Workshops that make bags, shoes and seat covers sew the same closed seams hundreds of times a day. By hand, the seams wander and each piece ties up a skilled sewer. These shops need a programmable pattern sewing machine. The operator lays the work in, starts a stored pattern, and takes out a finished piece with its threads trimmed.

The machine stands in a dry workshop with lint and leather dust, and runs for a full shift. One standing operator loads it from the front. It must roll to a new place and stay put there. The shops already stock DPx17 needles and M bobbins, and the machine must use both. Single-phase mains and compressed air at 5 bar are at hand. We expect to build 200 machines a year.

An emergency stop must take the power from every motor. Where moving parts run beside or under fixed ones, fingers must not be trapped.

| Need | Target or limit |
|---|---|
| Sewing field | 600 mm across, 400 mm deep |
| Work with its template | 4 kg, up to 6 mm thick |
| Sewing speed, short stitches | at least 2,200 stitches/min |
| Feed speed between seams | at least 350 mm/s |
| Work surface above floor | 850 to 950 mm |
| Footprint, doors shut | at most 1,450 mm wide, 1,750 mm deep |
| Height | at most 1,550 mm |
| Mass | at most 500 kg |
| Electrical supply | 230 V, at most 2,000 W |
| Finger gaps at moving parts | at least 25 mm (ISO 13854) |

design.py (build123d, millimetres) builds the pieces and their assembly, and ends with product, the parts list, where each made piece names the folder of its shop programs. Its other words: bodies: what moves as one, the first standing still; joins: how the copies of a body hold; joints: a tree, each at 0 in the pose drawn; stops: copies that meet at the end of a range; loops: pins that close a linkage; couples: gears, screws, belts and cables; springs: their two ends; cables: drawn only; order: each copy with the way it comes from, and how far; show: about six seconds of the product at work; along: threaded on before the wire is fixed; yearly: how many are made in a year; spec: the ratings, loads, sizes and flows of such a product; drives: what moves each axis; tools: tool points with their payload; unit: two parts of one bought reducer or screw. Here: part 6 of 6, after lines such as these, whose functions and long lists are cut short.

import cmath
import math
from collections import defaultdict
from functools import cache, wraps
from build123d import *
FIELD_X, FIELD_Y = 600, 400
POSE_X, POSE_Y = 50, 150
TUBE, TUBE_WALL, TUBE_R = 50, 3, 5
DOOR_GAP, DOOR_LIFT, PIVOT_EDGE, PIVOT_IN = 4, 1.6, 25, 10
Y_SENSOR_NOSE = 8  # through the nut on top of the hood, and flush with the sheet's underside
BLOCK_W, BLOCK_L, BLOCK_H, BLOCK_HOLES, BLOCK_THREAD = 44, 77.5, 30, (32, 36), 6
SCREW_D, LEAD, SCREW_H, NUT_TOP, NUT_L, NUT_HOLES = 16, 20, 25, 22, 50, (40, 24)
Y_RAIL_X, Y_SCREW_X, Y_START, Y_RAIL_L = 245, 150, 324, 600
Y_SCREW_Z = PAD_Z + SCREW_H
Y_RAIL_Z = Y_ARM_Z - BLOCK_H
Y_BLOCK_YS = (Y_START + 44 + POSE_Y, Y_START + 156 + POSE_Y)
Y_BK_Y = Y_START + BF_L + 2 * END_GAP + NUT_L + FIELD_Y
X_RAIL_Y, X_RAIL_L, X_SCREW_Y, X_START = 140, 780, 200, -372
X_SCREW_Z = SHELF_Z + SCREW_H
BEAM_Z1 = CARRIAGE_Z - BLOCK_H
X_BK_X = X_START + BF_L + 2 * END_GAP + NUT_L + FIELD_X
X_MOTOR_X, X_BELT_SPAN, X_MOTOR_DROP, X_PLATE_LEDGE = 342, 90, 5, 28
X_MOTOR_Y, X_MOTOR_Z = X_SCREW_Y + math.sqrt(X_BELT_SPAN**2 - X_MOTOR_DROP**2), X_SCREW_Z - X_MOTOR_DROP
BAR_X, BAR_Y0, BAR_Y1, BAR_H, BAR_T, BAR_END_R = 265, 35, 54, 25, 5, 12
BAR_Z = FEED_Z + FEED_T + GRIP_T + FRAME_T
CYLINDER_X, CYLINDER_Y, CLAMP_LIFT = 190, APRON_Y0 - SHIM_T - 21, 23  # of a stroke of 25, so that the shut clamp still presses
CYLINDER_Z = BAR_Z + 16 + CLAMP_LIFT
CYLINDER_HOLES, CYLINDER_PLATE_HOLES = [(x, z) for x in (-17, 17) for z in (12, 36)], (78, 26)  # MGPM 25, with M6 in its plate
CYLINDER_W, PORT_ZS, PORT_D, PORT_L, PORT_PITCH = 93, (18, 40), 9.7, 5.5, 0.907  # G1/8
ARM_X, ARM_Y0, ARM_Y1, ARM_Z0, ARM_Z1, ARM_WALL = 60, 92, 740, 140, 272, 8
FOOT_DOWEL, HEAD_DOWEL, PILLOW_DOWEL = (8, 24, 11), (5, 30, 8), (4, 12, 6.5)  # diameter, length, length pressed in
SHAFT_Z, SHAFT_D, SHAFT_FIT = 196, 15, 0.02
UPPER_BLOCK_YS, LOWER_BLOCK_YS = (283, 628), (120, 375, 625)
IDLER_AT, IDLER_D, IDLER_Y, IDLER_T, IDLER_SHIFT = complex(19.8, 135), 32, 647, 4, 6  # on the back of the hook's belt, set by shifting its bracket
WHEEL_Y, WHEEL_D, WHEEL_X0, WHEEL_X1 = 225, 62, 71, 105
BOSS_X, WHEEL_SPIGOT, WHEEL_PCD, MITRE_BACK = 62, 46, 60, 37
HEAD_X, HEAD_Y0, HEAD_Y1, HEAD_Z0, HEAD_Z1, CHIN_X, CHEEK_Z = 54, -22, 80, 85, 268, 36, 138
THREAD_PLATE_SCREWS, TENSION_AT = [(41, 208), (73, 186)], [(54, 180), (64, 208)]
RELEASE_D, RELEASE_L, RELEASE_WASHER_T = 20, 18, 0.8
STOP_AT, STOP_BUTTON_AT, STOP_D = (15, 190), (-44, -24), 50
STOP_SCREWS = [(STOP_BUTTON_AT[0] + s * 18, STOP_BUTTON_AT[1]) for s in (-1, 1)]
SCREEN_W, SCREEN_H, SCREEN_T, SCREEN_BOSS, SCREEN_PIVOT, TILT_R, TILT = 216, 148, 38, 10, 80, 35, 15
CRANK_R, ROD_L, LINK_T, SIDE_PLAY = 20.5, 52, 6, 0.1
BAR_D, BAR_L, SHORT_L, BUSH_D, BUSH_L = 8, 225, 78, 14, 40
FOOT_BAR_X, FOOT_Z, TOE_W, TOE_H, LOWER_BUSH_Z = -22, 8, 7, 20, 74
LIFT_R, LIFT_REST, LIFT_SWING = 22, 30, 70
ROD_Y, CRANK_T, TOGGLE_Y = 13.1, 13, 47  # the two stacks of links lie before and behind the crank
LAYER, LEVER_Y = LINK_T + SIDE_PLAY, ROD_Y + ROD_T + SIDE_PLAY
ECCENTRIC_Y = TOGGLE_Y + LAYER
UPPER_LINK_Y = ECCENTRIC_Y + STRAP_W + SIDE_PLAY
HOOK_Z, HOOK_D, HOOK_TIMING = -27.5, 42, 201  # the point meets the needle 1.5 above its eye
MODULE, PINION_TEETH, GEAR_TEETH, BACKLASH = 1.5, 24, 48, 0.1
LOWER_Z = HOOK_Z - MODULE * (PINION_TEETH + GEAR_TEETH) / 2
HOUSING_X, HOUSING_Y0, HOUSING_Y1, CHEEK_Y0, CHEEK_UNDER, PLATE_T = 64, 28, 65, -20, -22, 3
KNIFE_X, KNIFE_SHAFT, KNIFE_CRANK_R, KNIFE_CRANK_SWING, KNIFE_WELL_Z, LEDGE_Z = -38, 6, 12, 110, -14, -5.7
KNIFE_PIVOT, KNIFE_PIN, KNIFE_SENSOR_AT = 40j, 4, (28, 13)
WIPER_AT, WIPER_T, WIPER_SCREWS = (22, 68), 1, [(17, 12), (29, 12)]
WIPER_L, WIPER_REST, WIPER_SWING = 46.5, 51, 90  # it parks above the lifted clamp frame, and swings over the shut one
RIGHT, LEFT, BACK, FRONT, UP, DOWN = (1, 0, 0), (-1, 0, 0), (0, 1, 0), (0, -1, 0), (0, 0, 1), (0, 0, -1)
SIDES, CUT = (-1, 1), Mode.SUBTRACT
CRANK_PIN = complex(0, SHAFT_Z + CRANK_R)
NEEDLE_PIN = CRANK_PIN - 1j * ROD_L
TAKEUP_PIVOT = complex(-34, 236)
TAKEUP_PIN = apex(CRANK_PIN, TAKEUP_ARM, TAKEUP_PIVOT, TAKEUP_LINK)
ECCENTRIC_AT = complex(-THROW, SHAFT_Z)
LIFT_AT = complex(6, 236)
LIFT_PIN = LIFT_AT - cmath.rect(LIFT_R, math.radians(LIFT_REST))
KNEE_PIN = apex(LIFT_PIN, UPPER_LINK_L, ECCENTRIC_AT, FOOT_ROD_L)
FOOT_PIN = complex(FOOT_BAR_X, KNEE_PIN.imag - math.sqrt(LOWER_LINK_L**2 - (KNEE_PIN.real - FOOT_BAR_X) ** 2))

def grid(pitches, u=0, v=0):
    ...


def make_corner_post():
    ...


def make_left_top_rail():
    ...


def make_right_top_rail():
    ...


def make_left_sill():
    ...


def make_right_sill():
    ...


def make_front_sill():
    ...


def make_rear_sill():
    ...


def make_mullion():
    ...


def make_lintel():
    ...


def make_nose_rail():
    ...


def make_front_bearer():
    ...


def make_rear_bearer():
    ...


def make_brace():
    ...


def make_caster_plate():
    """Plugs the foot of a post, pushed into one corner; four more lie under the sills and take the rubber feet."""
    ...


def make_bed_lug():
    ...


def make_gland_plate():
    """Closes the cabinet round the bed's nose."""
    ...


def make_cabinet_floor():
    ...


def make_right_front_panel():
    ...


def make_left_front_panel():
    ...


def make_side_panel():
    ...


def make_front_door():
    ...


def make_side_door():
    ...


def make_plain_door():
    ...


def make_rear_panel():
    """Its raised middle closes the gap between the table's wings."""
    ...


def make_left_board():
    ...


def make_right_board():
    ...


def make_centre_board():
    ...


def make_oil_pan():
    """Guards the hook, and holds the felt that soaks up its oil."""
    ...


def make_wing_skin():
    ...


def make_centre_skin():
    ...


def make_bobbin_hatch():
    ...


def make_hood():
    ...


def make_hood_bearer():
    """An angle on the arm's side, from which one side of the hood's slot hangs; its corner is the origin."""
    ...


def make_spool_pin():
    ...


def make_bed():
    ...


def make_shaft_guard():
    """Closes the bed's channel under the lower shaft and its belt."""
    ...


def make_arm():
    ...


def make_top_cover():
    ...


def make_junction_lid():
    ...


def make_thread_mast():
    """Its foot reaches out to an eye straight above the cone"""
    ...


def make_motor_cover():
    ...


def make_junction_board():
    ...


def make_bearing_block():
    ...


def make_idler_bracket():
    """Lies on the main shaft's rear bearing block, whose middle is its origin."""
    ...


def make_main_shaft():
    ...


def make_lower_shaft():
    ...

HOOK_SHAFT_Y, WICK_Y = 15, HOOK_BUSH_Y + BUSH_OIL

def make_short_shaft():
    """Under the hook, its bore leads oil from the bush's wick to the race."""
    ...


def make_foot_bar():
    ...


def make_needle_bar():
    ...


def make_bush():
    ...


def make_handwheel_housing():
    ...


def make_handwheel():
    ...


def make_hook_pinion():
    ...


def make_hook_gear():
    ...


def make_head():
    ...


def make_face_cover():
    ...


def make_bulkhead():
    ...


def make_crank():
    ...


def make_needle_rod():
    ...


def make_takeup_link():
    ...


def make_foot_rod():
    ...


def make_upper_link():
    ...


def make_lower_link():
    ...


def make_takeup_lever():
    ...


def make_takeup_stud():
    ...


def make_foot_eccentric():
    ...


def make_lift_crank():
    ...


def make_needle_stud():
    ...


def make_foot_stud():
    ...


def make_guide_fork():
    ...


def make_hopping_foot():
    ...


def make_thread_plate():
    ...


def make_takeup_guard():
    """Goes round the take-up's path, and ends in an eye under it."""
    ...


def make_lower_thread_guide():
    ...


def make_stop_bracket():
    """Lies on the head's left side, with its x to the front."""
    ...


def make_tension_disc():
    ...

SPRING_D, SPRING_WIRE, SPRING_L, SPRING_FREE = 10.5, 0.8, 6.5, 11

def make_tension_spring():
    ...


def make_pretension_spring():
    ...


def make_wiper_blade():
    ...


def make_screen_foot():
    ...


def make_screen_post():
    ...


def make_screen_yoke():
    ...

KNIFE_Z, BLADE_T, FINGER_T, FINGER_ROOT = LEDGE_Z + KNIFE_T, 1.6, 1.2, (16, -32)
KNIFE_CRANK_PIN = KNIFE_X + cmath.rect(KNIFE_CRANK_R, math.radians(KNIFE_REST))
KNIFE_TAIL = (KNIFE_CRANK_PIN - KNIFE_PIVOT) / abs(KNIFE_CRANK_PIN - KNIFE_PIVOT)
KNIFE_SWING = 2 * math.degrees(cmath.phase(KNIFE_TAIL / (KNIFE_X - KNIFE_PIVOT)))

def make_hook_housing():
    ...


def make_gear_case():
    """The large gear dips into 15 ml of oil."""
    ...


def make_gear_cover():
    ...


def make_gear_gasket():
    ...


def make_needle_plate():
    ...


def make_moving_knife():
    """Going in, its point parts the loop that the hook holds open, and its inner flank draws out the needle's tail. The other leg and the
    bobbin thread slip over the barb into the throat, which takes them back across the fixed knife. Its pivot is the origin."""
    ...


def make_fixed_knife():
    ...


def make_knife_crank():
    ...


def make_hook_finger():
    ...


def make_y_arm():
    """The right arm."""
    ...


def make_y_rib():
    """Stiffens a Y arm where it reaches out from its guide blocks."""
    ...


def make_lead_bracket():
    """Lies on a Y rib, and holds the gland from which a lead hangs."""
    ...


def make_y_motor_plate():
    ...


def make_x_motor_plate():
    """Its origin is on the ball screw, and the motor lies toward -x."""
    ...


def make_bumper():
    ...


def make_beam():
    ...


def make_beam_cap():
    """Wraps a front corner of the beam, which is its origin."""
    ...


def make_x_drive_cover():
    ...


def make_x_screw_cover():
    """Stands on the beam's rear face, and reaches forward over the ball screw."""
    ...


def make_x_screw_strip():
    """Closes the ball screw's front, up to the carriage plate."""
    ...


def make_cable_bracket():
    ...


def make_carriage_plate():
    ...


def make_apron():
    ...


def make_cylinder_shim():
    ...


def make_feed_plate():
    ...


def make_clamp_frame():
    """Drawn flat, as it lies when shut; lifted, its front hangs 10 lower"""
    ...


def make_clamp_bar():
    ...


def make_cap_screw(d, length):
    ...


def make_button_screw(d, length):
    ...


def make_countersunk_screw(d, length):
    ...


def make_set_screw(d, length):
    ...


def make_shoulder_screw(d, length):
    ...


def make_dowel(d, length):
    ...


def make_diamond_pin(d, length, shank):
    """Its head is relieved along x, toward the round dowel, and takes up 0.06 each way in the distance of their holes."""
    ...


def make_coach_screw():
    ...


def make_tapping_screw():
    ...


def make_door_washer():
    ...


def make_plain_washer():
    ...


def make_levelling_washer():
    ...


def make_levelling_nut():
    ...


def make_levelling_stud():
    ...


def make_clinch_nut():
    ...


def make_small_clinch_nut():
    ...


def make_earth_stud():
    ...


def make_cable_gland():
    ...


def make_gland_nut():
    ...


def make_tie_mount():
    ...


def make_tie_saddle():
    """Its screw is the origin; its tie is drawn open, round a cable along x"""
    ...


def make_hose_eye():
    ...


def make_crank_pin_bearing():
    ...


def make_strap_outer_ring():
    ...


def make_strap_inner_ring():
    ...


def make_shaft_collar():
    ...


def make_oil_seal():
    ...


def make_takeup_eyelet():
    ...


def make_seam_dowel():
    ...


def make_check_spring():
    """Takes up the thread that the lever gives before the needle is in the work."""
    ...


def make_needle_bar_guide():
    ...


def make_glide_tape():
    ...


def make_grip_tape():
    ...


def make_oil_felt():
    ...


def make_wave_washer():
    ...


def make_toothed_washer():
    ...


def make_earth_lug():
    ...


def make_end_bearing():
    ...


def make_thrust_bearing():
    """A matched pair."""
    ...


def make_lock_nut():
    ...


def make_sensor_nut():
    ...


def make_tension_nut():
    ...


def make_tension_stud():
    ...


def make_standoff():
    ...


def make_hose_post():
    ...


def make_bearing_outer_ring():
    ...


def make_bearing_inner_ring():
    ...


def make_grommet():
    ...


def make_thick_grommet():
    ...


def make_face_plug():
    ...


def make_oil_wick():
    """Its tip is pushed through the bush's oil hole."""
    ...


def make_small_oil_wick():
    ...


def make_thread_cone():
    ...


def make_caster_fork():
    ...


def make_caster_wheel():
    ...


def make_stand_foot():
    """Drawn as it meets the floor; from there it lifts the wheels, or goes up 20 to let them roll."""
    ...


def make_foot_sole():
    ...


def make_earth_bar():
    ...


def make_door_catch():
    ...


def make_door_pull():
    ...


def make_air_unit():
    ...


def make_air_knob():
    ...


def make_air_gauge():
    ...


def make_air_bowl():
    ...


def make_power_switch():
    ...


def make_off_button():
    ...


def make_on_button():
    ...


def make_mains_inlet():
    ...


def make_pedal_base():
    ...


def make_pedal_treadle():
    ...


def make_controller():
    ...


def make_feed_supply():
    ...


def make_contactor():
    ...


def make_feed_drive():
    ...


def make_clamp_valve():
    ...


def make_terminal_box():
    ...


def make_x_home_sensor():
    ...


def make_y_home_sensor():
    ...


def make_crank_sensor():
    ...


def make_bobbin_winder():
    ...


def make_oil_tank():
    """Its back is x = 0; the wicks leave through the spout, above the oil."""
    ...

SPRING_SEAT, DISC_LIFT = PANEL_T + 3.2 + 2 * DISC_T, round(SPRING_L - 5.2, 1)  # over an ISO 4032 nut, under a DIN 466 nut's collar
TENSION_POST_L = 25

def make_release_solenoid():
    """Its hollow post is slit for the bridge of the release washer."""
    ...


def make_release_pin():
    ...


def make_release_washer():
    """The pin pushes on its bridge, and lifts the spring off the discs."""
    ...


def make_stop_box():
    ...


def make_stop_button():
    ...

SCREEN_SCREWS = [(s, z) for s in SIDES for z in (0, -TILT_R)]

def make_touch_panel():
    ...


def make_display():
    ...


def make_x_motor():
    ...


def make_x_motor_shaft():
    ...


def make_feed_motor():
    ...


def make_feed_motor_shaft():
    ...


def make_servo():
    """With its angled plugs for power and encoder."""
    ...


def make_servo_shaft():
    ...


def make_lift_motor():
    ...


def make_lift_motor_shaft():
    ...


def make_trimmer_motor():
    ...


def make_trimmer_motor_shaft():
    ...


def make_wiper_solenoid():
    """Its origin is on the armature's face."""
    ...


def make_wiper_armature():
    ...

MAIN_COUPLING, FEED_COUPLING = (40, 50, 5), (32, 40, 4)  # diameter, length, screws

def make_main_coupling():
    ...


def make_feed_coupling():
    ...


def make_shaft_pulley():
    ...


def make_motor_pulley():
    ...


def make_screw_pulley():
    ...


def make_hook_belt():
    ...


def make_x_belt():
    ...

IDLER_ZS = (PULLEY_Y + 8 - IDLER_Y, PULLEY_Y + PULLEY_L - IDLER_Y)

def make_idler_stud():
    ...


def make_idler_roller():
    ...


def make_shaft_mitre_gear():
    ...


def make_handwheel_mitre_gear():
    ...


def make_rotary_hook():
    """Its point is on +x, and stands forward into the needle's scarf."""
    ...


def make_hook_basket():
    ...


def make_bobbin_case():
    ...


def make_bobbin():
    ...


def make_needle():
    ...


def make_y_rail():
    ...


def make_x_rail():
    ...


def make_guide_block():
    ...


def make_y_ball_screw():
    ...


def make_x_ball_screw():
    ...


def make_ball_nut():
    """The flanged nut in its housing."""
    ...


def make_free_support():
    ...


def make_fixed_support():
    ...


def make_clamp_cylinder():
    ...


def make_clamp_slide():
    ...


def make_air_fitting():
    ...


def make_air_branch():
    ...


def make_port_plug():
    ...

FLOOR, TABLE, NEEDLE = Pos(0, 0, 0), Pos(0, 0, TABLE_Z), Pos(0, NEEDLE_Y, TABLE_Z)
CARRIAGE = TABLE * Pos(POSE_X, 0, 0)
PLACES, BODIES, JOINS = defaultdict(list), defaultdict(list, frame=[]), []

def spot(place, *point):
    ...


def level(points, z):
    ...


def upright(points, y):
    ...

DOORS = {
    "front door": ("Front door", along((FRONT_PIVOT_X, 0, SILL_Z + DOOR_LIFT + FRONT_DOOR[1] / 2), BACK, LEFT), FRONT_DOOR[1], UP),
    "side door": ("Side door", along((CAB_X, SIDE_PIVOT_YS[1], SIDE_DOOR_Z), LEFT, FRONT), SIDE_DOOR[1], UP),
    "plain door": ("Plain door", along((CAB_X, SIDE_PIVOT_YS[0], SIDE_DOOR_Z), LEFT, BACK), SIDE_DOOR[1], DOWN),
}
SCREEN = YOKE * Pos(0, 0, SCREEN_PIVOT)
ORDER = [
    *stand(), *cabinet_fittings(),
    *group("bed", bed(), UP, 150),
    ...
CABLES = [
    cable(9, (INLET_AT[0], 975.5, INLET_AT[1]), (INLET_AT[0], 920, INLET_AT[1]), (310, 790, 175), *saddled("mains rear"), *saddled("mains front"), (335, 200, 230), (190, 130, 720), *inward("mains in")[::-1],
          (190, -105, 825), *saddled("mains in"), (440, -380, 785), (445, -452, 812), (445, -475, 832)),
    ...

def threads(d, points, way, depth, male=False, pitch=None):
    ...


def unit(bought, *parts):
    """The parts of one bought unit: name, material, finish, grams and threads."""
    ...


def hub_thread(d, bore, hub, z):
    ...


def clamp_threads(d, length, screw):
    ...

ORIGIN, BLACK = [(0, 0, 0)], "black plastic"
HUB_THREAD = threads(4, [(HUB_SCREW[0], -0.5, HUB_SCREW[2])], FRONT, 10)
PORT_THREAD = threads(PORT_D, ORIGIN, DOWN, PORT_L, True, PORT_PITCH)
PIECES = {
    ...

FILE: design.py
    **unit("pattern sewing controller 230 V 2 kVA in a closed steel case, IP54, with plugs, fuses, 750 W spindle drive, two small stepper drives and 24 V supply", ("Controller", "steel", "light grey paint", 10000)),
    **unit("sealed power supply 230 V to 48 V 600 W, IP65, with plugs", ("Feed supply", "aluminium", "aluminium", 1300)),
    **unit("contactor 230 V 16 A, four poles, coil 24 V, in a closed case with plugs", ("Contactor", "PA6 V0", "light grey plastic", 330)),
    **unit("closed-loop stepper drive 48 V 6 A", ("Feed drive", "aluminium", "black paint", 580)),
    **unit("bistable 5/2 solenoid valve 24 V with two exhaust throttles, and spring-return 3/2 dump valve 24 V on their manifold", ("Clamp valve", "aluminium", "aluminium", 450)),
    **unit("sensor terminal box 24 V", ("Terminal box", "ABS", "#efeeea plastic", 70)),
    **unit("flat inductive sensor 24 V, side sensing, range 2.5 mm", ("X home sensor", "PBT-GF30", BLACK, 6)),
    **unit("photoelectric sensor M12 24 V, background suppressed beyond 35 mm", ("Y home sensor", "brass", BLACK, 30, threads(12, ORIGIN, DOWN, Y_SENSOR_NOSE, True, 1))),
    **unit("inductive sensor 24 V, plain barrel 4x25", ("Crank sensor", "stainless steel", "stainless steel", 2)),
    **unit("bobbin winder 24 V 20 W with tension and automatic stop", ("Bobbin winder", "ABS", "light grey plastic", 350)),
    **unit("tension post M4 with release solenoid 24 V 24 W, 10% duty", ("Release solenoid", "steel", "steel", 36, threads(4, ORIGIN, UP, TENSION_POST_L, True)), ("Release pin", "steel", "steel", 3.5), ("Release washer", "steel", "steel", 0.6)),
    **unit("emergency stop station 24 V, latching, two normally closed contacts", ("Stop box", "ABS", "#efeeea plastic", 110, threads(4, upright(STOP_SCREWS, STOP_D / 2), FRONT, 10)), ("Stop button", "ABS", "#c8322c plastic", 15)),
    **unit("7 inch touch panel 24 V with USB port", ("Touch panel", "ABS", "#26262a plastic", 800, *(threads(6, [(s * SCREEN_W / 2, 0, z)], (-s, 0, 0), 12) for s, z in SCREEN_SCREWS)), ("Display", "glass", "#8794b4 plastic", 70)),
    **unit("closed-loop stepper motor NEMA 34, 4.5 Nm, 48 V 6 A, 1000-line encoder", ("Feed motor", "steel", "black paint", 2400), ("Feed motor shaft", "steel", "steel", 87)),
    **unit("closed-loop stepper motor NEMA 34, 8.5 Nm, 48 V 6 A, 1000-line encoder", ("X motor", "steel", "black paint", 3900), ("X motor shaft", "steel", "steel", 87)),
    **unit("AC servo motor 230 V 750 W, 2.4 Nm, 3000 rpm, encoder with index", ("Servo", "aluminium", "black paint", 2800), ("Servo shaft", "steel", "steel", 167)),
    **unit("stepper motor NEMA 17 24 V 1.5 A, geared 10:1", ("Lift motor", "steel", "black paint", 560, threads(3, level(grid((31, 31)), 0), DOWN, 6)), ("Lift motor shaft", "steel", "steel", 18)),
    **unit("stepper motor NEMA 11 24 V 0.7 A, geared 20:1", ("Trimmer motor", "steel", "black paint", 290, threads(2.5, level(grid((23, 23)), 0), DOWN, 6)), ("Trimmer motor shaft", "steel", "steel", 8)),
    **unit("rotary solenoid 24 V 24 W, 10% duty, 90 degrees, spring return", ("Wiper solenoid", "steel", "blackened steel", 90), ("Wiper armature", "steel", "steel", 15, threads(3, [(s * 5, 0, 0) for s in SIDES], DOWN, 5))),
    **unit("clamp coupling 40x50, bores 15 and 19", ("Main coupling", "aluminium", "aluminium", 130, clamp_threads(*MAIN_COUPLING))),
    **unit("clamp coupling 32x40, bores 10 and 14", ("Feed coupling", "aluminium", "aluminium", 70, clamp_threads(*FEED_COUPLING))),
    **unit("timing pulley HTD 5M, 30 teeth, bore 15", ("Shaft pulley", "aluminium", "aluminium", 80, hub_thread(5, SHAFT_D, 32, 4))),
    **unit("timing pulley HTD 5M, 24 teeth, keyed clamp hub, bore 14", ("Motor pulley", "aluminium", "aluminium", 50, HUB_THREAD)),
    **unit("timing pulley HTD 5M, 24 teeth, keyed clamp hub, bore 10", ("Screw pulley", "aluminium", "aluminium", 55, HUB_THREAD)),
    **unit("plain belt idler 32x18 on sealed ball bearings, stud M6", ("Idler stud", "steel", "steel", 30, threads(6, ORIGIN, DOWN, IDLER_T + 1, True)), ("Idler roller", "steel", "steel", 70)),
    **unit("timing belt HTD 710-5M-15", ("Hook belt", "rubber CR", "black rubber", 35)),
    **unit("timing belt HTD 300-5M-15", ("X belt", "rubber CR", "black rubber", 15)),
    **unit("mitre gear m2, 20 teeth, bore 15", ("Shaft mitre gear", "steel", "blackened steel", 120, hub_thread(5, SHAFT_D, 32, 30))),
    **unit("oil-filled nylon mitre gear m2, 20 teeth, on a steel hub, bore 8", ("Handwheel mitre gear", "PA6", BLACK, 85, hub_thread(5, BAR_D, 32, 30))),
    **unit("large rotary hook with basket, bobbin case and M bobbin", ("Rotary hook", "steel", "chrome", 75, hub_thread(4, BAR_D, 18, 22)), ("Hook basket", "steel", "steel", 40), ("Bobbin case", "steel", "chrome", 15), ("Bobbin", "aluminium", "aluminium", 3)),
    **unit("sewing needle DPx17, size 18", ("Needle", "steel", "chrome", 0.6)),

    **unit("linear guide HGR20 with HGH20CA blocks", ("Y rail", "steel", "steel", 1330), ("X rail", "steel", "steel", 1720), ("Guide block", "steel", "steel", 300, threads(5, [(BLOCK_H, y, z) for y, z in grid(BLOCK_HOLES)], LEFT, BLOCK_THREAD))),
    **unit("ball screw set SFU1620 with nut housing and BK12 and BF12 supports on ball bearings 7001 and 6000", ("Y ball screw", "steel", "steel", 790), ("X ball screw", "steel", "steel", 1110), ("Free support", "steel", "blackened steel", 300),
           ("End bearing", "steel", "steel", 19), ("Thrust bearing", "steel", "steel", 42), ("Fixed support", "steel", "blackened steel", 360), ("Ball nut", "steel", "steel", 450, threads(5, [(NUT_TOP, y, z) for y, z in grid(NUT_HOLES, 0, 30)], LEFT, 12))),
    **unit("guided air cylinder MGPM 25x25", ("Clamp cylinder", "aluminium", "aluminium", 560, *(threads(PORT_D, [(s * CYLINDER_W / 2, 0, z) for z in PORT_ZS], (-s, 0, 0), PORT_L + 0.5, pitch=PORT_PITCH) for s in SIDES)),
           ("Clamp slide", "steel", "steel", 480, threads(6, level(grid(CYLINDER_PLATE_HOLES), -16 - CLAMP_LIFT), UP, 10))),
    **unit("push-in fitting G1/8 for hose 4", ("Air fitting", "brass", BLACK, 8, PORT_THREAD)),
    **unit("push-in Y fitting G1/8 for two hoses 4", ("Air branch", "brass", BLACK, 14, PORT_THREAD)),
    **unit("screw plug DIN 908 G1/8 with seal", ("Port plug", "steel", "blackened steel", 6, PORT_THREAD)),
}
PIECES["Thread cone"]["prop"] = True


def hinge(body, on, at, axis, **more):
    return {"name": body, "type": "hinge", "on": on, "moves": body, "at": at, "axis": list(axis), **more}


def slide(name, body, on, at, axis, **more):
    return {"name": name, "type": "slide", "on": on, "moves": body, "at": at, "axis": list(axis), **more}


def pin_at(pin, front):
    return spot(NEEDLE, pin.real, front + LINK_T / 2, pin.imag)


def on_post(k, out):
    return spot(NEEDLE, HEAD_X + out, *TENSION_AT[k])


def move(seconds, turn=0, lift=0, **joints):
    return {"move": {"main shaft": turn, "lift crank": lift, **joints}, "seconds": seconds}


def seam(corners, count):
    """Stitches from corner to corner: the work steps while the needle is up."""
    spots = [a + (b - a) * (k + 1) / count for a, b in zip(corners, corners[1:]) for k in range(count)]
    return [{**part, "steady": True} for k, at in enumerate(spots) for part in (move(0.18, 360 * k + 180), move(0.1, 360 * k + 280), move(0.08, 360 * k + 360, x=at.real, y=at.imag))]


SEAM = seam([-320 + 200j, -288 + 232j, -256 + 200j], 3)
# In the last stitch the spindle waits with the loop spread on the hook while the knife goes in; the knife cuts on its way back, with the take-up at its top.
SEWN, LOOP_SPREAD, TAKEUP_TOP = SEAM[-1]["move"]["main shaft"] + 360, -70, 60
X_RANGE, Y_RANGE = [-FIELD_X / 2 - POSE_X, FIELD_X / 2 - POSE_X], [-POSE_Y, FIELD_Y - POSE_Y]


# A door opens until its skin meets the rounded corner of its post.
DOOR_REACH = complex(PIVOT_EDGE + DOOR_GAP + TUBE_R, PIVOT_IN - TUBE_R)
DOOR_SWING = round(180 - math.degrees(math.asin((PIVOT_IN + TUBE_R) / abs(DOOR_REACH)) + cmath.phase(DOOR_REACH)), 1)

if __name__ == "__main__":
    assembly = Compound(children=[
        *[place * make_corner_post() for place in PLACES["Corner post"]],  # Corner post
        PLACES["Front sill"][0] * make_front_sill(),  # Front sill-1
        PLACES["Rear sill"][0] * make_rear_sill(),  # Rear sill-1
        PLACES["Left sill"][0] * make_left_sill(),  # Left sill-1
        PLACES["Right sill"][0] * make_right_sill(),  # Right sill-1
        *[place * make_mullion() for place in PLACES["Mullion"]],  # Mullion
        PLACES["Left top rail"][0] * make_left_top_rail(),  # Left top rail-1
        PLACES["Right top rail"][0] * make_right_top_rail(),  # Right top rail-1
        PLACES["Left front panel"][0] * make_left_front_panel(),  # Left front panel-1
        PLACES["Right front panel"][0] * make_right_front_panel(),  # Right front panel-1
        *[place * make_caster_plate() for place in PLACES["Caster plate"]],  # Caster plate
        PLACES["Cabinet floor"][0] * make_cabinet_floor(),  # Cabinet floor-1
        PLACES["Front bearer"][0] * make_front_bearer(),  # Front bearer-1
        PLACES["Rear bearer"][0] * make_rear_bearer(),  # Rear bearer-1
        *[place * make_bed_lug() for place in PLACES["Bed lug"]],  # Bed lug
        PLACES["Gland plate"][0] * make_gland_plate(),  # Gland plate-1
        *[place * make_lintel() for place in PLACES["Lintel"]],  # Lintel
        PLACES["Nose rail"][0] * make_nose_rail(),  # Nose rail-1
        *[place * make_brace() for place in PLACES["Brace"]],  # Brace
        *[place * make_clinch_nut() for place in PLACES["Clinch nut"]],  # Clinch nut
        PLACES["Side panel"][0] * make_side_panel(),  # Side panel-1
        *[place * make_caster_fork() for place in PLACES["Caster fork"]],  # Caster fork
        *[place * make_caster_wheel() for place in PLACES["Caster wheel"]],  # Caster wheel
        *[place * make_stand_foot() for place in PLACES["Stand foot"]],  # Stand foot
        *[place * make_foot_sole() for place in PLACES["Foot sole"]],  # Foot sole
        *[place * make_levelling_nut() for place in PLACES["Levelling nut"]],  # Levelling nut
        PLACES["Controller"][0] * make_controller(),  # Controller-1
        PLACES["Feed supply"][0] * make_feed_supply(),  # Feed supply-1
        PLACES["Contactor"][0] * make_contactor(),  # Contactor-1
        PLACES["Clamp valve"][0] * make_clamp_valve(),  # Clamp valve-1
        PLACES["Earth bar"][0] * make_earth_bar(),  # Earth bar-1
        *[place * make_feed_drive() for place in PLACES["Feed drive"]],  # Feed drive
        *[place * make_door_catch() for place in PLACES["Door catch"]],  # Door catch
        PLACES["Air unit"][0] * make_air_unit(),  # Air unit-1
        PLACES["Air knob"][0] * make_air_knob(),  # Air knob-1
        PLACES["Air gauge"][0] * make_air_gauge(),  # Air gauge-1
        *[place * make_air_bowl() for place in PLACES["Air bowl"]],  # Air bowl
        *[place * make_toothed_washer() for place in PLACES["Toothed washer"]],  # Toothed washer
        *[place * make_earth_lug() for place in PLACES["Earth lug"]],  # Earth lug
        *[place * make_tie_saddle() for place in PLACES["Tie saddle"]],  # Tie saddle
        *[place * make_button_screw(4, 8) for place in PLACES["Button screw M4x8"]],  # Button screw M4x8
        *[place * make_cable_gland() for place in PLACES["Cable gland"]],  # Cable gland
        *[place * make_gland_nut() for place in PLACES["Gland nut"]],  # Gland nut
        *[place * make_levelling_washer() for place in PLACES["Levelling washer"]],  # Levelling washer
        PLACES["Bed"][0] * make_bed(),  # Bed-1
        *[place * make_dowel(4, 12) for place in PLACES["Dowel 4x12"]],  # Dowel 4x12
        *[place * make_diamond_pin(*PILLOW_DOWEL) for place in PLACES["Diamond pin 4x12"]],  # Diamond pin 4x12
        PLACES["Lower shaft"][0] * make_lower_shaft(),  # Lower shaft-1
        *[place * make_bearing_block() for place in PLACES["Bearing block"]],  # Bearing block
        *[place * make_bearing_outer_ring() for place in PLACES["Bearing outer ring"]],  # Bearing outer ring
        *[place * make_bearing_inner_ring() for place in PLACES["Bearing inner ring"]],  # Bearing inner ring
        *[place * make_shaft_collar() for place in PLACES["Shaft collar"]],  # Shaft collar
        *[place * make_set_screw(5, 8) for place in PLACES["Set screw M5x8"]],  # Set screw M5x8
        PLACES["Gear case"][0] * make_gear_case(),  # Gear case-1
        PLACES["Oil seal"][0] * make_oil_seal(),  # Oil seal-1
        PLACES["Hook gear"][0] * make_hook_gear(),  # Hook gear-1
        *[place * make_set_screw(6, 6) for place in PLACES["Set screw M6x6"]],  # Set screw M6x6
        PLACES["Hook pinion"][0] * make_hook_pinion(),  # Hook pinion-1
        PLACES["Gear gasket"][0] * make_gear_gasket(),  # Gear gasket-1
        PLACES["Gear cover"][0] * make_gear_cover(),  # Gear cover-1
        *[place * make_button_screw(3, 8) for place in PLACES["Button screw M3x8"]],  # Button screw M3x8
        *[place * make_cap_screw(6, 55) for place in PLACES["Cap screw M6x55"]],  # Cap screw M6x55
        *[place * make_levelling_stud() for place in PLACES["Levelling stud"]],  # Levelling stud
        PLACES["Dowel 8x24"][0] * make_dowel(8, 24),  # Dowel 8x24-1
        PLACES["Diamond pin 8x24"][0] * make_diamond_pin(*FOOT_DOWEL),  # Diamond pin 8x24-1
        PLACES["Hook housing"][0] * make_hook_housing(),  # Hook housing-1
        PLACES["Knife crank"][0] * make_knife_crank(),  # Knife crank-1
        *[place * make_bush() for place in PLACES["Bush"]],  # Bush
        PLACES["Oil wick"][0] * make_oil_wick(),  # Oil wick-1
        *[place * make_short_shaft() for place in PLACES["Short shaft"]],  # Short shaft
        PLACES["Rotary hook"][0] * make_rotary_hook(),  # Rotary hook-1
        PLACES["Hook basket"][0] * make_hook_basket(),  # Hook basket-1
        PLACES["Bobbin case"][0] * make_bobbin_case(),  # Bobbin case-1
        PLACES["Bobbin"][0] * make_bobbin(),  # Bobbin-1
        *[place * make_set_screw(4, 5) for place in PLACES["Set screw M4x5"]],  # Set screw M4x5
        PLACES["Hook finger"][0] * make_hook_finger(),  # Hook finger-1
        *[place * make_cap_screw(3, 8) for place in PLACES["Cap screw M3x8"]],  # Cap screw M3x8
        PLACES["Trimmer motor"][0] * make_trimmer_motor(),  # Trimmer motor-1
        PLACES["Trimmer motor shaft"][0] * make_trimmer_motor_shaft(),  # Trimmer motor shaft-1
        *[place * make_cap_screw(2.5, 12) for place in PLACES["Cap screw M2.5x12"]],  # Cap screw M2.5x12
        *[place * make_crank_sensor() for place in PLACES["Crank sensor"]],  # Crank sensor
        PLACES["Fixed knife"][0] * make_fixed_knife(),  # Fixed knife-1
        *[place * make_button_screw(3, 5) for place in PLACES["Button screw M3x5"]],  # Button screw M3x5
        PLACES["Dowel 4x8"][0] * make_dowel(4, 8),  # Dowel 4x8-1
        PLACES["Set screw M3x4"][0] * make_set_screw(3, 4),  # Set screw M3x4-1
        PLACES["Moving knife"][0] * make_moving_knife(),  # Moving knife-1
        *[place * make_cap_screw(4, 45) for place in PLACES["Cap screw M4x45"]],  # Cap screw M4x45
        *[place * make_cap_screw(6, 40) for place in PLACES["Cap screw M6x40"]],  # Cap screw M6x40
        PLACES["Set screw M5x6"][0] * make_set_screw(5, 6),  # Set screw M5x6-1
        *[place * make_y_rail() for place in PLACES["Y rail"]],  # Y rail
        *[place * make_cap_screw(5, 20) for place in PLACES["Cap screw M5x20"]],  # Cap screw M5x20
        *[place * make_guide_block() for place in PLACES["Guide block"]],  # Guide block
        *[place * make_free_support() for place in PLACES["Free support"]],  # Free support
        *[place * make_fixed_support() for place in PLACES["Fixed support"]],  # Fixed support
        *[place * make_end_bearing() for place in PLACES["End bearing"]],  # End bearing
        *[place * make_thrust_bearing() for place in PLACES["Thrust bearing"]],  # Thrust bearing
        *[place * make_y_ball_screw() for place in PLACES["Y ball screw"]],  # Y ball screw
        *[place * make_ball_nut() for place in PLACES["Ball nut"]],  # Ball nut
        *[place * make_bumper() for place in PLACES["Bumper"]],  # Bumper
        *[place * make_feed_coupling() for place in PLACES["Feed coupling"]],  # Feed coupling
        *[place * make_cap_screw(4, 16) for place in PLACES["Cap screw M4x16"]],  # Cap screw M4x16
        *[place * make_y_motor_plate() for place in PLACES["Y motor plate"]],  # Y motor plate
        *[place * make_feed_motor() for place in PLACES["Feed motor"]],  # Feed motor
        *[place * make_feed_motor_shaft() for place in PLACES["Feed motor shaft"]],  # Feed motor shaft
        *[place * make_cap_screw(6, 45) for place in PLACES["Cap screw M6x45"]],  # Cap screw M6x45
        *[place * make_cap_screw(6, 30) for place in PLACES["Cap screw M6x30"]],  # Cap screw M6x30
        PLACES["Centre board"][0] * make_centre_board(),  # Centre board-1
        PLACES["Left board"][0] * make_left_board(),  # Left board-1
        PLACES["Right board"][0] * make_right_board(),  # Right board-1
        PLACES["Centre skin"][0] * make_centre_skin(),  # Centre skin-1
        *[place * make_wing_skin() for place in PLACES["Wing skin"]],  # Wing skin
        PLACES["Oil pan"][0] * make_oil_pan(),  # Oil pan-1
        PLACES["Oil felt"][0] * make_oil_felt(),  # Oil felt-1
        *[place * make_seam_dowel() for place in PLACES["Seam dowel"]],  # Seam dowel
        *[place * make_coach_screw() for place in PLACES["Coach screw"]],  # Coach screw
        PLACES["Needle plate"][0] * make_needle_plate(),  # Needle plate-1
        *[place * make_countersunk_screw(3, 8) for place in PLACES["Countersunk screw M3x8"]],  # Countersunk screw M3x8
        PLACES["Bobbin hatch"][0] * make_bobbin_hatch(),  # Bobbin hatch-1
        *[place * make_tapping_screw() for place in PLACES["Tapping screw"]],  # Tapping screw
        PLACES["Power switch"][0] * make_power_switch(),  # Power switch-1
        PLACES["Off button"][0] * make_off_button(),  # Off button-1
        PLACES["On button"][0] * make_on_button(),  # On button-1
        PLACES["X drive cover"][0] * make_x_drive_cover(),  # X drive cover-1
        *[place * make_beam_cap() for place in PLACES["Beam cap"]],  # Beam cap
        *[place * make_y_arm() for place in PLACES["Y arm"]],  # Y arm
        *[place * make_cap_screw(5, 25) for place in PLACES["Cap screw M5x25"]],  # Cap screw M5x25
        *[place * make_cap_screw(5, 30) for place in PLACES["Cap screw M5x30"]],  # Cap screw M5x30
        *[place * make_y_rib() for place in PLACES["Y rib"]],  # Y rib
        *[place * make_lead_bracket() for place in PLACES["Lead bracket"]],  # Lead bracket
        *[place * make_cap_screw(6, 65) for place in PLACES["Cap screw M6x65"]],  # Cap screw M6x65
        PLACES["Beam"][0] * make_beam(),  # Beam-1
        *[place * make_cap_screw(6, 20) for place in PLACES["Cap screw M6x20"]],  # Cap screw M6x20
        PLACES["Hose eye"][0] * make_hose_eye(),  # Hose eye-1
        *[place * make_lock_nut() for place in PLACES["Lock nut"]],  # Lock nut
        PLACES["X rail"][0] * make_x_rail(),  # X rail-1
        PLACES["X home sensor"][0] * make_x_home_sensor(),  # X home sensor-1
        PLACES["Cap screw M3x20"][0] * make_cap_screw(3, 20),  # Cap screw M3x20-1
        PLACES["X screw strip"][0] * make_x_screw_strip(),  # X screw strip-1
        PLACES["X ball screw"][0] * make_x_ball_screw(),  # X ball screw-1
        PLACES["X motor plate"][0] * make_x_motor_plate(),  # X motor plate-1
        PLACES["X motor"][0] * make_x_motor(),  # X motor-1
        PLACES["X motor shaft"][0] * make_x_motor_shaft(),  # X motor shaft-1
        *[place * make_plain_washer() for place in PLACES["Plain washer"]],  # Plain washer
        *[place * make_cap_screw(5, 65) for place in PLACES["Cap screw M5x65"]],  # Cap screw M5x65
        PLACES["Screw pulley"][0] * make_screw_pulley(),  # Screw pulley-1
        PLACES["Motor pulley"][0] * make_motor_pulley(),  # Motor pulley-1
        PLACES["X belt"][0] * make_x_belt(),  # X belt-1
        PLACES["Hose post"][0] * make_hose_post(),  # Hose post-1
        PLACES["Cable bracket"][0] * make_cable_bracket(),  # Cable bracket-1
        *[place * make_cap_screw(5, 12) for place in PLACES["Cap screw M5x12"]],  # Cap screw M5x12
        PLACES["Thick grommet"][0] * make_thick_grommet(),  # Thick grommet-1
        PLACES["Terminal box"][0] * make_terminal_box(),  # Terminal box-1
        PLACES["Clamp frame"][0] * make_clamp_frame(),  # Clamp frame-1
        PLACES["Clamp bar"][0] * make_clamp_bar(),  # Clamp bar-1
        *[place * make_button_screw(4, 12) for place in PLACES["Button screw M4x12"]],  # Button screw M4x12
        *[place * make_clamp_cylinder() for place in PLACES["Clamp cylinder"]],  # Clamp cylinder
        *[place * make_clamp_slide() for place in PLACES["Clamp slide"]],  # Clamp slide
        *[place * make_countersunk_screw(6, 16) for place in PLACES["Countersunk screw M6x16"]],  # Countersunk screw M6x16
        *[place * make_port_plug() for place in PLACES["Port plug"]],  # Port plug
        *[place * make_air_branch() for place in PLACES["Air branch"]],  # Air branch
        *[place * make_air_fitting() for place in PLACES["Air fitting"]],  # Air fitting
        PLACES["Grip tape"][0] * make_grip_tape(),  # Grip tape-1
        PLACES["Feed plate"][0] * make_feed_plate(),  # Feed plate-1
        PLACES["Carriage plate"][0] * make_carriage_plate(),  # Carriage plate-1
        *[place * make_cap_screw(5, 16) for place in PLACES["Cap screw M5x16"]],  # Cap screw M5x16
        PLACES["Apron"][0] * make_apron(),  # Apron-1
        PLACES["X screw cover"][0] * make_x_screw_cover(),  # X screw cover-1
        PLACES["Glide tape"][0] * make_glide_tape(),  # Glide tape-1
        *[place * make_cylinder_shim() for place in PLACES["Cylinder shim"]],  # Cylinder shim
        *[place * make_cap_screw(5, 50) for place in PLACES["Cap screw M5x50"]],  # Cap screw M5x50
        PLACES["Arm"][0] * make_arm(),  # Arm-1
        PLACES["Main shaft"][0] * make_main_shaft(),  # Main shaft-1
        PLACES["Idler bracket"][0] * make_idler_bracket(),  # Idler bracket-1
        PLACES["Idler stud"][0] * make_idler_stud(),  # Idler stud-1
        PLACES["Idler roller"][0] * make_idler_roller(),  # Idler roller-1
        PLACES["Shaft mitre gear"][0] * make_shaft_mitre_gear(),  # Shaft mitre gear-1
        *[place * make_shaft_pulley() for place in PLACES["Shaft pulley"]],  # Shaft pulley
        PLACES["Hook belt"][0] * make_hook_belt(),  # Hook belt-1
        PLACES["Main coupling"][0] * make_main_coupling(),  # Main coupling-1
        PLACES["Servo"][0] * make_servo(),  # Servo-1
        PLACES["Servo shaft"][0] * make_servo_shaft(),  # Servo shaft-1
        PLACES["Handwheel housing"][0] * make_handwheel_housing(),  # Handwheel housing-1
        PLACES["Handwheel mitre gear"][0] * make_handwheel_mitre_gear(),  # Handwheel mitre gear-1
        *[place * make_set_screw(5, 12) for place in PLACES["Set screw M5x12"]],  # Set screw M5x12
        PLACES["Small oil wick"][0] * make_small_oil_wick(),  # Small oil wick-1
        *[place * make_countersunk_screw(4, 16) for place in PLACES["Countersunk screw M4x16"]],  # Countersunk screw M4x16
        PLACES["Handwheel"][0] * make_handwheel(),  # Handwheel-1
        PLACES["Dowel 5x30"][0] * make_dowel(5, 30),  # Dowel 5x30-1
        PLACES["Diamond pin 5x30"][0] * make_diamond_pin(*HEAD_DOWEL),  # Diamond pin 5x30-1
        PLACES["Bulkhead"][0] * make_bulkhead(),  # Bulkhead-1
        PLACES["Lift motor"][0] * make_lift_motor(),  # Lift motor-1
        PLACES["Lift motor shaft"][0] * make_lift_motor_shaft(),  # Lift motor shaft-1
        *[place * make_cap_screw(3, 12) for place in PLACES["Cap screw M3x12"]],  # Cap screw M3x12
        PLACES["Takeup stud"][0] * make_takeup_stud(),  # Takeup stud-1
        PLACES["Foot rod"][0] * make_foot_rod(),  # Foot rod-1
        PLACES["Foot eccentric"][0] * make_foot_eccentric(),  # Foot eccentric-1
        PLACES["Strap outer ring"][0] * make_strap_outer_ring(),  # Strap outer ring-1
        PLACES["Strap inner ring"][0] * make_strap_inner_ring(),  # Strap inner ring-1
        PLACES["Lift crank"][0] * make_lift_crank(),  # Lift crank-1
        PLACES["Upper link"][0] * make_upper_link(),  # Upper link-1
        *[place * make_shoulder_screw(6, 6.2) for place in PLACES["Shoulder screw 6x6.2"]],  # Shoulder screw 6x6.2
        PLACES["Lower link"][0] * make_lower_link(),  # Lower link-1
        PLACES["Shoulder screw 6x13.3"][0] * make_shoulder_screw(6, 13.3),  # Shoulder screw 6x13.3-1
        PLACES["Crank"][0] * make_crank(),  # Crank-1
        PLACES["Set screw M6x20"][0] * make_set_screw(6, 20),  # Set screw M6x20-1
        PLACES["Takeup lever"][0] * make_takeup_lever(),  # Takeup lever-1
        PLACES["Takeup eyelet"][0] * make_takeup_eyelet(),  # Takeup eyelet-1
        *[place * make_crank_pin_bearing() for place in PLACES["Crank pin bearing"]],  # Crank pin bearing
        PLACES["Needle rod"][0] * make_needle_rod(),  # Needle rod-1
        PLACES["Shoulder screw 8x16.3"][0] * make_shoulder_screw(8, 16.3),  # Shoulder screw 8x16.3-1
        PLACES["Takeup link"][0] * make_takeup_link(),  # Takeup link-1
        PLACES["Head"][0] * make_head(),  # Head-1
        PLACES["Face cover"][0] * make_face_cover(),  # Face cover-1
        *[place * make_cap_screw(6, 90) for place in PLACES["Cap screw M6x90"]],  # Cap screw M6x90
        PLACES["Needle stud"][0] * make_needle_stud(),  # Needle stud-1
        PLACES["Foot stud"][0] * make_foot_stud(),  # Foot stud-1
        PLACES["Needle bar"][0] * make_needle_bar(),  # Needle bar-1
        PLACES["Foot bar"][0] * make_foot_bar(),  # Foot bar-1
        *[place * make_set_screw(4, 10) for place in PLACES["Set screw M4x10"]],  # Set screw M4x10
        PLACES["Guide fork"][0] * make_guide_fork(),  # Guide fork-1
        *[place * make_cap_screw(4, 10) for place in PLACES["Cap screw M4x10"]],  # Cap screw M4x10
        PLACES["Needle bar guide"][0] * make_needle_bar_guide(),  # Needle bar guide-1
        PLACES["Needle"][0] * make_needle(),  # Needle-1
        PLACES["Set screw M3x3"][0] * make_set_screw(3, 3),  # Set screw M3x3-1
        PLACES["Hopping foot"][0] * make_hopping_foot(),  # Hopping foot-1
        PLACES["Wiper solenoid"][0] * make_wiper_solenoid(),  # Wiper solenoid-1
        PLACES["Wiper armature"][0] * make_wiper_armature(),  # Wiper armature-1
        PLACES["Lower thread guide"][0] * make_lower_thread_guide(),  # Lower thread guide-1
        *[place * make_cap_screw(3, 10) for place in PLACES["Cap screw M3x10"]],  # Cap screw M3x10
        PLACES["Wiper blade"][0] * make_wiper_blade(),  # Wiper blade-1
        *[place * make_cap_screw(4, 25) for place in PLACES["Cap screw M4x25"]],  # Cap screw M4x25
        *[place * make_face_plug() for place in PLACES["Face plug"]],  # Face plug
        PLACES["Screen foot"][0] * make_screen_foot(),  # Screen foot-1
        PLACES["Screen post"][0] * make_screen_post(),  # Screen post-1
        PLACES["Thread plate"][0] * make_thread_plate(),  # Thread plate-1
        PLACES["Release solenoid"][0] * make_release_solenoid(),  # Release solenoid-1
        PLACES["Release pin"][0] * make_release_pin(),  # Release pin-1
        PLACES["Check spring"][0] * make_check_spring(),  # Check spring-1
        *[place * make_tension_disc() for place in PLACES["Tension disc"]],  # Tension disc
        PLACES["Release washer"][0] * make_release_washer(),  # Release washer-1
        PLACES["Stop bracket"][0] * make_stop_bracket(),  # Stop bracket-1
        PLACES["Stop box"][0] * make_stop_box(),  # Stop box-1
        PLACES["Stop button"][0] * make_stop_button(),  # Stop button-1
        PLACES["Takeup guard"][0] * make_takeup_guard(),  # Takeup guard-1
        *[place * make_button_screw(4, 10) for place in PLACES["Button screw M4x10"]],  # Button screw M4x10
        PLACES["Tension stud"][0] * make_tension_stud(),  # Tension stud-1
        PLACES["Tension spring"][0] * make_tension_spring(),  # Tension spring-1
        PLACES["Pretension spring"][0] * make_pretension_spring(),  # Pretension spring-1
        *[place * make_tension_nut() for place in PLACES["Tension nut"]],  # Tension nut
        PLACES["Oil tank"][0] * make_oil_tank(),  # Oil tank-1
        *[place * make_cap_screw(5, 10) for place in PLACES["Cap screw M5x10"]],  # Cap screw M5x10
        PLACES["Screen yoke"][0] * make_screen_yoke(),  # Screen yoke-1
        PLACES["Touch panel"][0] * make_touch_panel(),  # Touch panel-1
        PLACES["Display"][0] * make_display(),  # Display-1
        *[place * make_wave_washer() for place in PLACES["Wave washer"]],  # Wave washer
        *[place * make_button_screw(6, 12) for place in PLACES["Button screw M6x12"]],  # Button screw M6x12
        *[place * make_cap_screw(12, 80) for place in PLACES["Cap screw M12x80"]],  # Cap screw M12x80
        PLACES["Shaft guard"][0] * make_shaft_guard(),  # Shaft guard-1
        PLACES["Top cover"][0] * make_top_cover(),  # Top cover-1
        PLACES["Hood"][0] * make_hood(),  # Hood-1
        PLACES["Junction lid"][0] * make_junction_lid(),  # Junction lid-1
        *[place * make_grommet() for place in PLACES["Grommet"]],  # Grommet
        PLACES["Sensor nut"][0] * make_sensor_nut(),  # Sensor nut-1
        PLACES["Y home sensor"][0] * make_y_home_sensor(),  # Y home sensor-1
        *[place * make_spool_pin() for place in PLACES["Spool pin"]],  # Spool pin
        PLACES["Bobbin winder"][0] * make_bobbin_winder(),  # Bobbin winder-1
        *[place * make_earth_stud() for place in PLACES["Earth stud"]],  # Earth stud
        *[place * make_hood_bearer() for place in PLACES["Hood bearer"]],  # Hood bearer
        *[place * make_thread_cone() for place in PLACES["Thread cone"]],  # Thread cone
        *[place * make_small_clinch_nut() for place in PLACES["Small clinch nut"]],  # Small clinch nut
        *[place * make_standoff() for place in PLACES["Standoff"]],  # Standoff
        PLACES["Junction board"][0] * make_junction_board(),  # Junction board-1
        PLACES["Thread mast"][0] * make_thread_mast(),  # Thread mast-1
        *[place * make_button_screw(3, 6) for place in PLACES["Button screw M3x6"]],  # Button screw M3x6
        PLACES["Motor cover"][0] * make_motor_cover(),  # Motor cover-1
        *[place * make_tie_mount() for place in PLACES["Tie mount"]],  # Tie mount
        PLACES["Front door"][0] * make_front_door(),  # Front door-1
        *[place * make_door_washer() for place in PLACES["Door washer"]],  # Door washer
        *[place * make_shoulder_screw(6, 3.3) for place in PLACES["Shoulder screw 6x3.3"]],  # Shoulder screw 6x3.3
        *[place * make_shoulder_screw(6, 8) for place in PLACES["Shoulder screw 6x8"]],  # Shoulder screw 6x8
        *[place * make_door_pull() for place in PLACES["Door pull"]],  # Door pull
        PLACES["Side door"][0] * make_side_door(),  # Side door-1
        PLACES["Plain door"][0] * make_plain_door(),  # Plain door-1
        PLACES["Rear panel"][0] * make_rear_panel(),  # Rear panel-1
        PLACES["Mains inlet"][0] * make_mains_inlet(),  # Mains inlet-1
        PLACES["Pedal base"][0] * make_pedal_base(),  # Pedal base-1
        *[place * make_pedal_treadle() for place in PLACES["Pedal treadle"]],  # Pedal treadle
    ])

product = {
    "name": "Programmable pattern sewing machine 600 x 400",
    "yearly": 200,
    "pieces": PIECES,
    "bodies": dict(BODIES),
    "joins": JOINS,
    "joints": [
        slide("y", "beam", "frame", spot(TABLE, Y_RAIL_X, Y_BLOCK_YS[0], Y_RAIL_Z + 12), BACK, range=Y_RANGE),
        slide("x", "carriage", "beam", spot(CARRIAGE, 0, X_RAIL_Y, BEAM_Z1 + 12), RIGHT, range=X_RANGE),
        slide("clamp", "clamp", "carriage", spot(CARRIAGE, CYLINDER_X, CYLINDER_Y, CYLINDER_Z), UP, range=[0, CLAMP_LIFT]),
        hinge("left y screw", "frame", spot(TABLE, -Y_SCREW_X, Y_BK_Y, Y_SCREW_Z), BACK),
        hinge("right y screw", "frame", spot(TABLE, Y_SCREW_X, Y_BK_Y, Y_SCREW_Z), BACK),
        hinge("x screw", "beam", spot(TABLE, X_BK_X, X_SCREW_Y, X_SCREW_Z), RIGHT),
        hinge("x motor", "beam", spot(TABLE, X_MOTOR_X, X_MOTOR_Y, X_MOTOR_Z), RIGHT),
        hinge("main shaft", "frame", spot(NEEDLE, 0, HEAD_Y1, SHAFT_Z), BACK),
        hinge("lower shaft", "frame", spot(NEEDLE, 0, LOWER_BLOCK_YS[0], LOWER_Z), BACK),
        hinge("hook", "frame", spot(NEEDLE, 0, WICK_Y, HOOK_Z), BACK),
        hinge("handwheel", "frame", spot(NEEDLE, BOSS_X, WHEEL_Y, SHAFT_Z), RIGHT),
        hinge("needle rod", "main shaft", pin_at(CRANK_PIN, ROD_Y), BACK),
        slide("needle bar", "needle bar", "frame", spot(NEEDLE, 0, 0, HEAD_Z0), UP, range=[-2 * CRANK_R, 0]),
        hinge("take-up", "main shaft", pin_at(CRANK_PIN, LEVER_Y), BACK),
        hinge("take-up link", "frame", pin_at(TAKEUP_PIVOT, LEVER_Y - LAYER), BACK),
        hinge("lift crank", "frame", pin_at(LIFT_AT, ARM_Y0), BACK, range=[0, LIFT_SWING]),  # up to 20 it sets the foot to the work; the controller lifts further only with the needle up
        hinge("foot rod", "main shaft", pin_at(ECCENTRIC_AT, ECCENTRIC_Y), BACK),
        hinge("upper link", "lift crank", pin_at(LIFT_PIN, UPPER_LINK_Y), BACK),
        hinge("lower link", "upper link", pin_at(KNEE_PIN, TOGGLE_Y), BACK),
        slide("foot bar", "foot bar", "frame", spot(NEEDLE, FOOT_BAR_X, 0, HEAD_Z0), UP, range=[-7.5, 23]),
        hinge("knife crank", "frame", spot(NEEDLE, KNIFE_X, 0, CHEEK_UNDER), UP, range=[0, KNIFE_CRANK_SWING]),
        hinge("knife", "frame", spot(NEEDLE, 0, KNIFE_PIVOT.imag, KNIFE_Z + BLADE_T / 2), DOWN, range=[-0.5, round(KNIFE_SWING) + 0.5]),

        hinge("idler", "frame", spot(NEEDLE, IDLER_AT.real, IDLER_Y + sum(IDLER_ZS) / 2, IDLER_AT.imag), BACK),
        hinge("wiper", "frame", spot(NEEDLE, WIPER_AT[0], -10, WIPER_AT[1]), BACK, range=[0, WIPER_SWING]),
        hinge("screen", "frame", spot(SCREEN, 0, 0, 0), RIGHT, range=[-TILT, TILT], holds_by=["Touch panel-1", "Screen yoke-1"]),
        slide("tension release", "tension release", "frame", on_post(0, 0), RIGHT, range=[0, DISC_LIFT]),
        slide("main tension", "main tension", "frame", on_post(0, SPRING_SEAT - 1), RIGHT, range=[0, DISC_LIFT], after={"tension release": DISC_LIFT}),
        slide("pre-tension", "pre-tension", "frame", on_post(1, SPRING_SEAT - 1), RIGHT, range=[0, DISC_LIFT]),
        *(hinge(body, "frame", spot(place, 0, 0, PIVOT_IN), axis, range=[0, DOOR_SWING]) for body, (_, place, _, axis) in DOORS.items()),
    ],
    "stops": [
        *({"joint": body, "at": 0, "between": [f"{door[0]}-1", f"Door catch-{k}"]} for k, (body, door) in enumerate(DOORS.items(), 1)),  # its magnet also holds the door shut
        *({"joint": body, "at": DOOR_SWING, "between": [f"{door[0]}-1", post]} for (body, door), post in zip(DOORS.items(), ("Mullion-2", "Corner post-4", "Corner post-2"))),
        *({"joint": "screen", "at": s * TILT, "between": ["Button screw M6x12-2", "Screen yoke-1"]} for s in SIDES),
        {"joint": "clamp", "at": 0, "between": ["Grip tape-1", "Feed plate-1"]},
        {"joint": "clamp", "at": CLAMP_LIFT, "between": ["Clamp slide-1", "Clamp cylinder-1"]},
        {"joint": "tension release", "at": 0, "between": ["Release washer-1", "Tension disc-2"]},
        {"joint": "tension release", "at": DISC_LIFT, "between": ["Release washer-1", "Tension nut-1"]},
        {"joint": "main tension", "at": 0, "between": ["Tension disc-2", "Tension disc-1"]},
        {"joint": "main tension", "at": DISC_LIFT, "between": ["Tension disc-2", "Release washer-1"]},
        {"joint": "pre-tension", "at": 0, "between": ["Tension disc-4", "Tension disc-3"]},
        {"joint": "pre-tension", "at": DISC_LIFT, "between": ["Tension disc-4", "Tension nut-2"]},
    ],
    "springs": [
        {"copy": "Tension spring-1", "from": ["frame", on_post(0, SPRING_SEAT + RELEASE_WASHER_T + SPRING_L)], "to": ["tension release", on_post(0, SPRING_SEAT + RELEASE_WASHER_T)]},
        {"copy": "Pretension spring-1", "from": ["frame", on_post(1, SPRING_SEAT + SPRING_L)], "to": ["pre-tension", on_post(1, SPRING_SEAT)]},
    ],
    "loops": [
        {"between": ["needle rod", "needle bar"], "at": pin_at(NEEDLE_PIN, ROD_Y), "axis": list(BACK)},
        {"between": ["take-up link", "take-up"], "at": pin_at(TAKEUP_PIN, LEVER_Y - LAYER), "axis": list(BACK)},
        {"between": ["foot rod", "upper link"], "at": pin_at(KNEE_PIN, ECCENTRIC_Y), "axis": list(BACK)},
        {"between": ["lower link", "foot bar"], "at": pin_at(FOOT_PIN, TOGGLE_Y), "axis": list(BACK)},
        {"between": ["knife", "knife crank"], "type": "slot", "along": [KNIFE_TAIL.real, KNIFE_TAIL.imag, 0], "at": spot(NEEDLE, KNIFE_CRANK_PIN.real, KNIFE_CRANK_PIN.imag, KNIFE_Z + 0.5), "axis": list(UP)},
    ],
    "couples": [
        {"follows": "left y screw", "drive": "y", "ratio": -360 / LEAD, "between": ["Y ball screw-1", "Ball nut-1"], "unit": True},
        {"follows": "right y screw", "drive": "y", "ratio": -360 / LEAD, "between": ["Y ball screw-2", "Ball nut-2"], "unit": True},
        {"follows": "x screw", "drive": "x", "ratio": -360 / LEAD, "between": ["X ball screw-1", "Ball nut-3"], "unit": True},
        {"follows": "x motor", "drive": "x screw", "between": ["Motor pulley-1", "Screw pulley-1"], "belt": "X belt-1"},
        {"follows": "lower shaft", "drive": "main shaft", "between": ["Shaft pulley-2", "Shaft pulley-1"], "belt": "Hook belt-1"},
        {"follows": "idler", "drive": "main shaft", "between": ["Idler roller-1", "Shaft pulley-1"], "belt": "Hook belt-1", "crossed": True},
        {"follows": "hook", "drive": "lower shaft", "ratio": -GEAR_TEETH / PINION_TEETH, "between": ["Hook pinion-1", "Hook gear-1"]},
        {"follows": "handwheel", "drive": "main shaft", "ratio": 1, "between": ["Handwheel mitre gear-1", "Shaft mitre gear-1"]},
    ],
    "drives": [
        {"joint": "y", "by": ["Feed motor-2", "Feed motor shaft-2"], "rated": 1100, "peak": 2400, "speed": 400},  # two motors in step, 2 Nm each at 1200 rpm, of which one is named; the controller holds both axes to their rated forces
        {"joint": "x", "by": ["X motor-1", "X motor shaft-1"], "rated": 550, "peak": 1600, "speed": 400},  # at top speed the feed runs on without a halt; long stitches and corners slow the spindle
        {"joint": "clamp", "by": ["Clamp cylinder-2", "Clamp slide-2"], "rated": 375, "peak": 490, "speed": 80},  # two cylinders at 5 bar, lifting and pressing, of which one is named
        {"joint": "main shaft", "by": ["Servo-1", "Servo shaft-1"], "rated": 2.4, "peak": 7.2, "speed": 15000},
        {"joint": "lift crank", "by": ["Lift motor-1", "Lift motor shaft-1"], "rated": 2, "peak": 3.5, "speed": 360},
        {"joint": "knife crank", "by": ["Trimmer motor-1", "Trimmer motor shaft-1"], "rated": 1.1, "peak": 1.5, "speed": 360},
        {"joint": "wiper", "by": ["Wiper solenoid-1", "Wiper armature-1"], "rated": 0.02, "peak": 0.03, "speed": 900},
        {"joint": "tension release", "by": ["Release solenoid-1", "Release pin-1"], "rated": 9, "peak": 12, "speed": 100},
    ],
    "tools": [{"on": "Clamp bar-1", "at": spot(CARRIAGE, 0, BAR_Y0, BAR_Z), "payload_kg": 4}],
    "cables": CABLES,
    "order": ORDER,
    "show": [
        move(0.5, lift=LIFT_SWING, x=-POSE_X, y=Y_RANGE[0]),
        move(0.35, lift=LIFT_SWING, clamp=CLAMP_LIFT),
        move(0.35, lift=LIFT_SWING, clamp=0),
        move(0.8, lift=LIFT_SWING, x=X_RANGE[1]),
        move(1.6, lift=LIFT_SWING, x=X_RANGE[0], y=Y_RANGE[1]),
        move(0.3, x=-320, y=200),
        *SEAM,
        move(0.35, SEWN + LOOP_SPREAD),
        move(0.35, SEWN + LOOP_SPREAD, **{"knife crank": KNIFE_CRANK_SWING, "tension release": DISC_LIFT}),
        move(0.15, SEWN + TAKEUP_TOP),
        move(0.35, SEWN + TAKEUP_TOP, **{"knife crank": 0}),
        move(0.1, SEWN, **{"tension release": 0}),
        move(0.2, SEWN, wiper=WIPER_SWING),
        move(0.2, SEWN, wiper=0),
        move(0.8, SEWN, x=0, y=0),
    ],
    "spec": {"grams": 380000, "volts": 230, "watts": 2000},  # the mass is an estimate
}
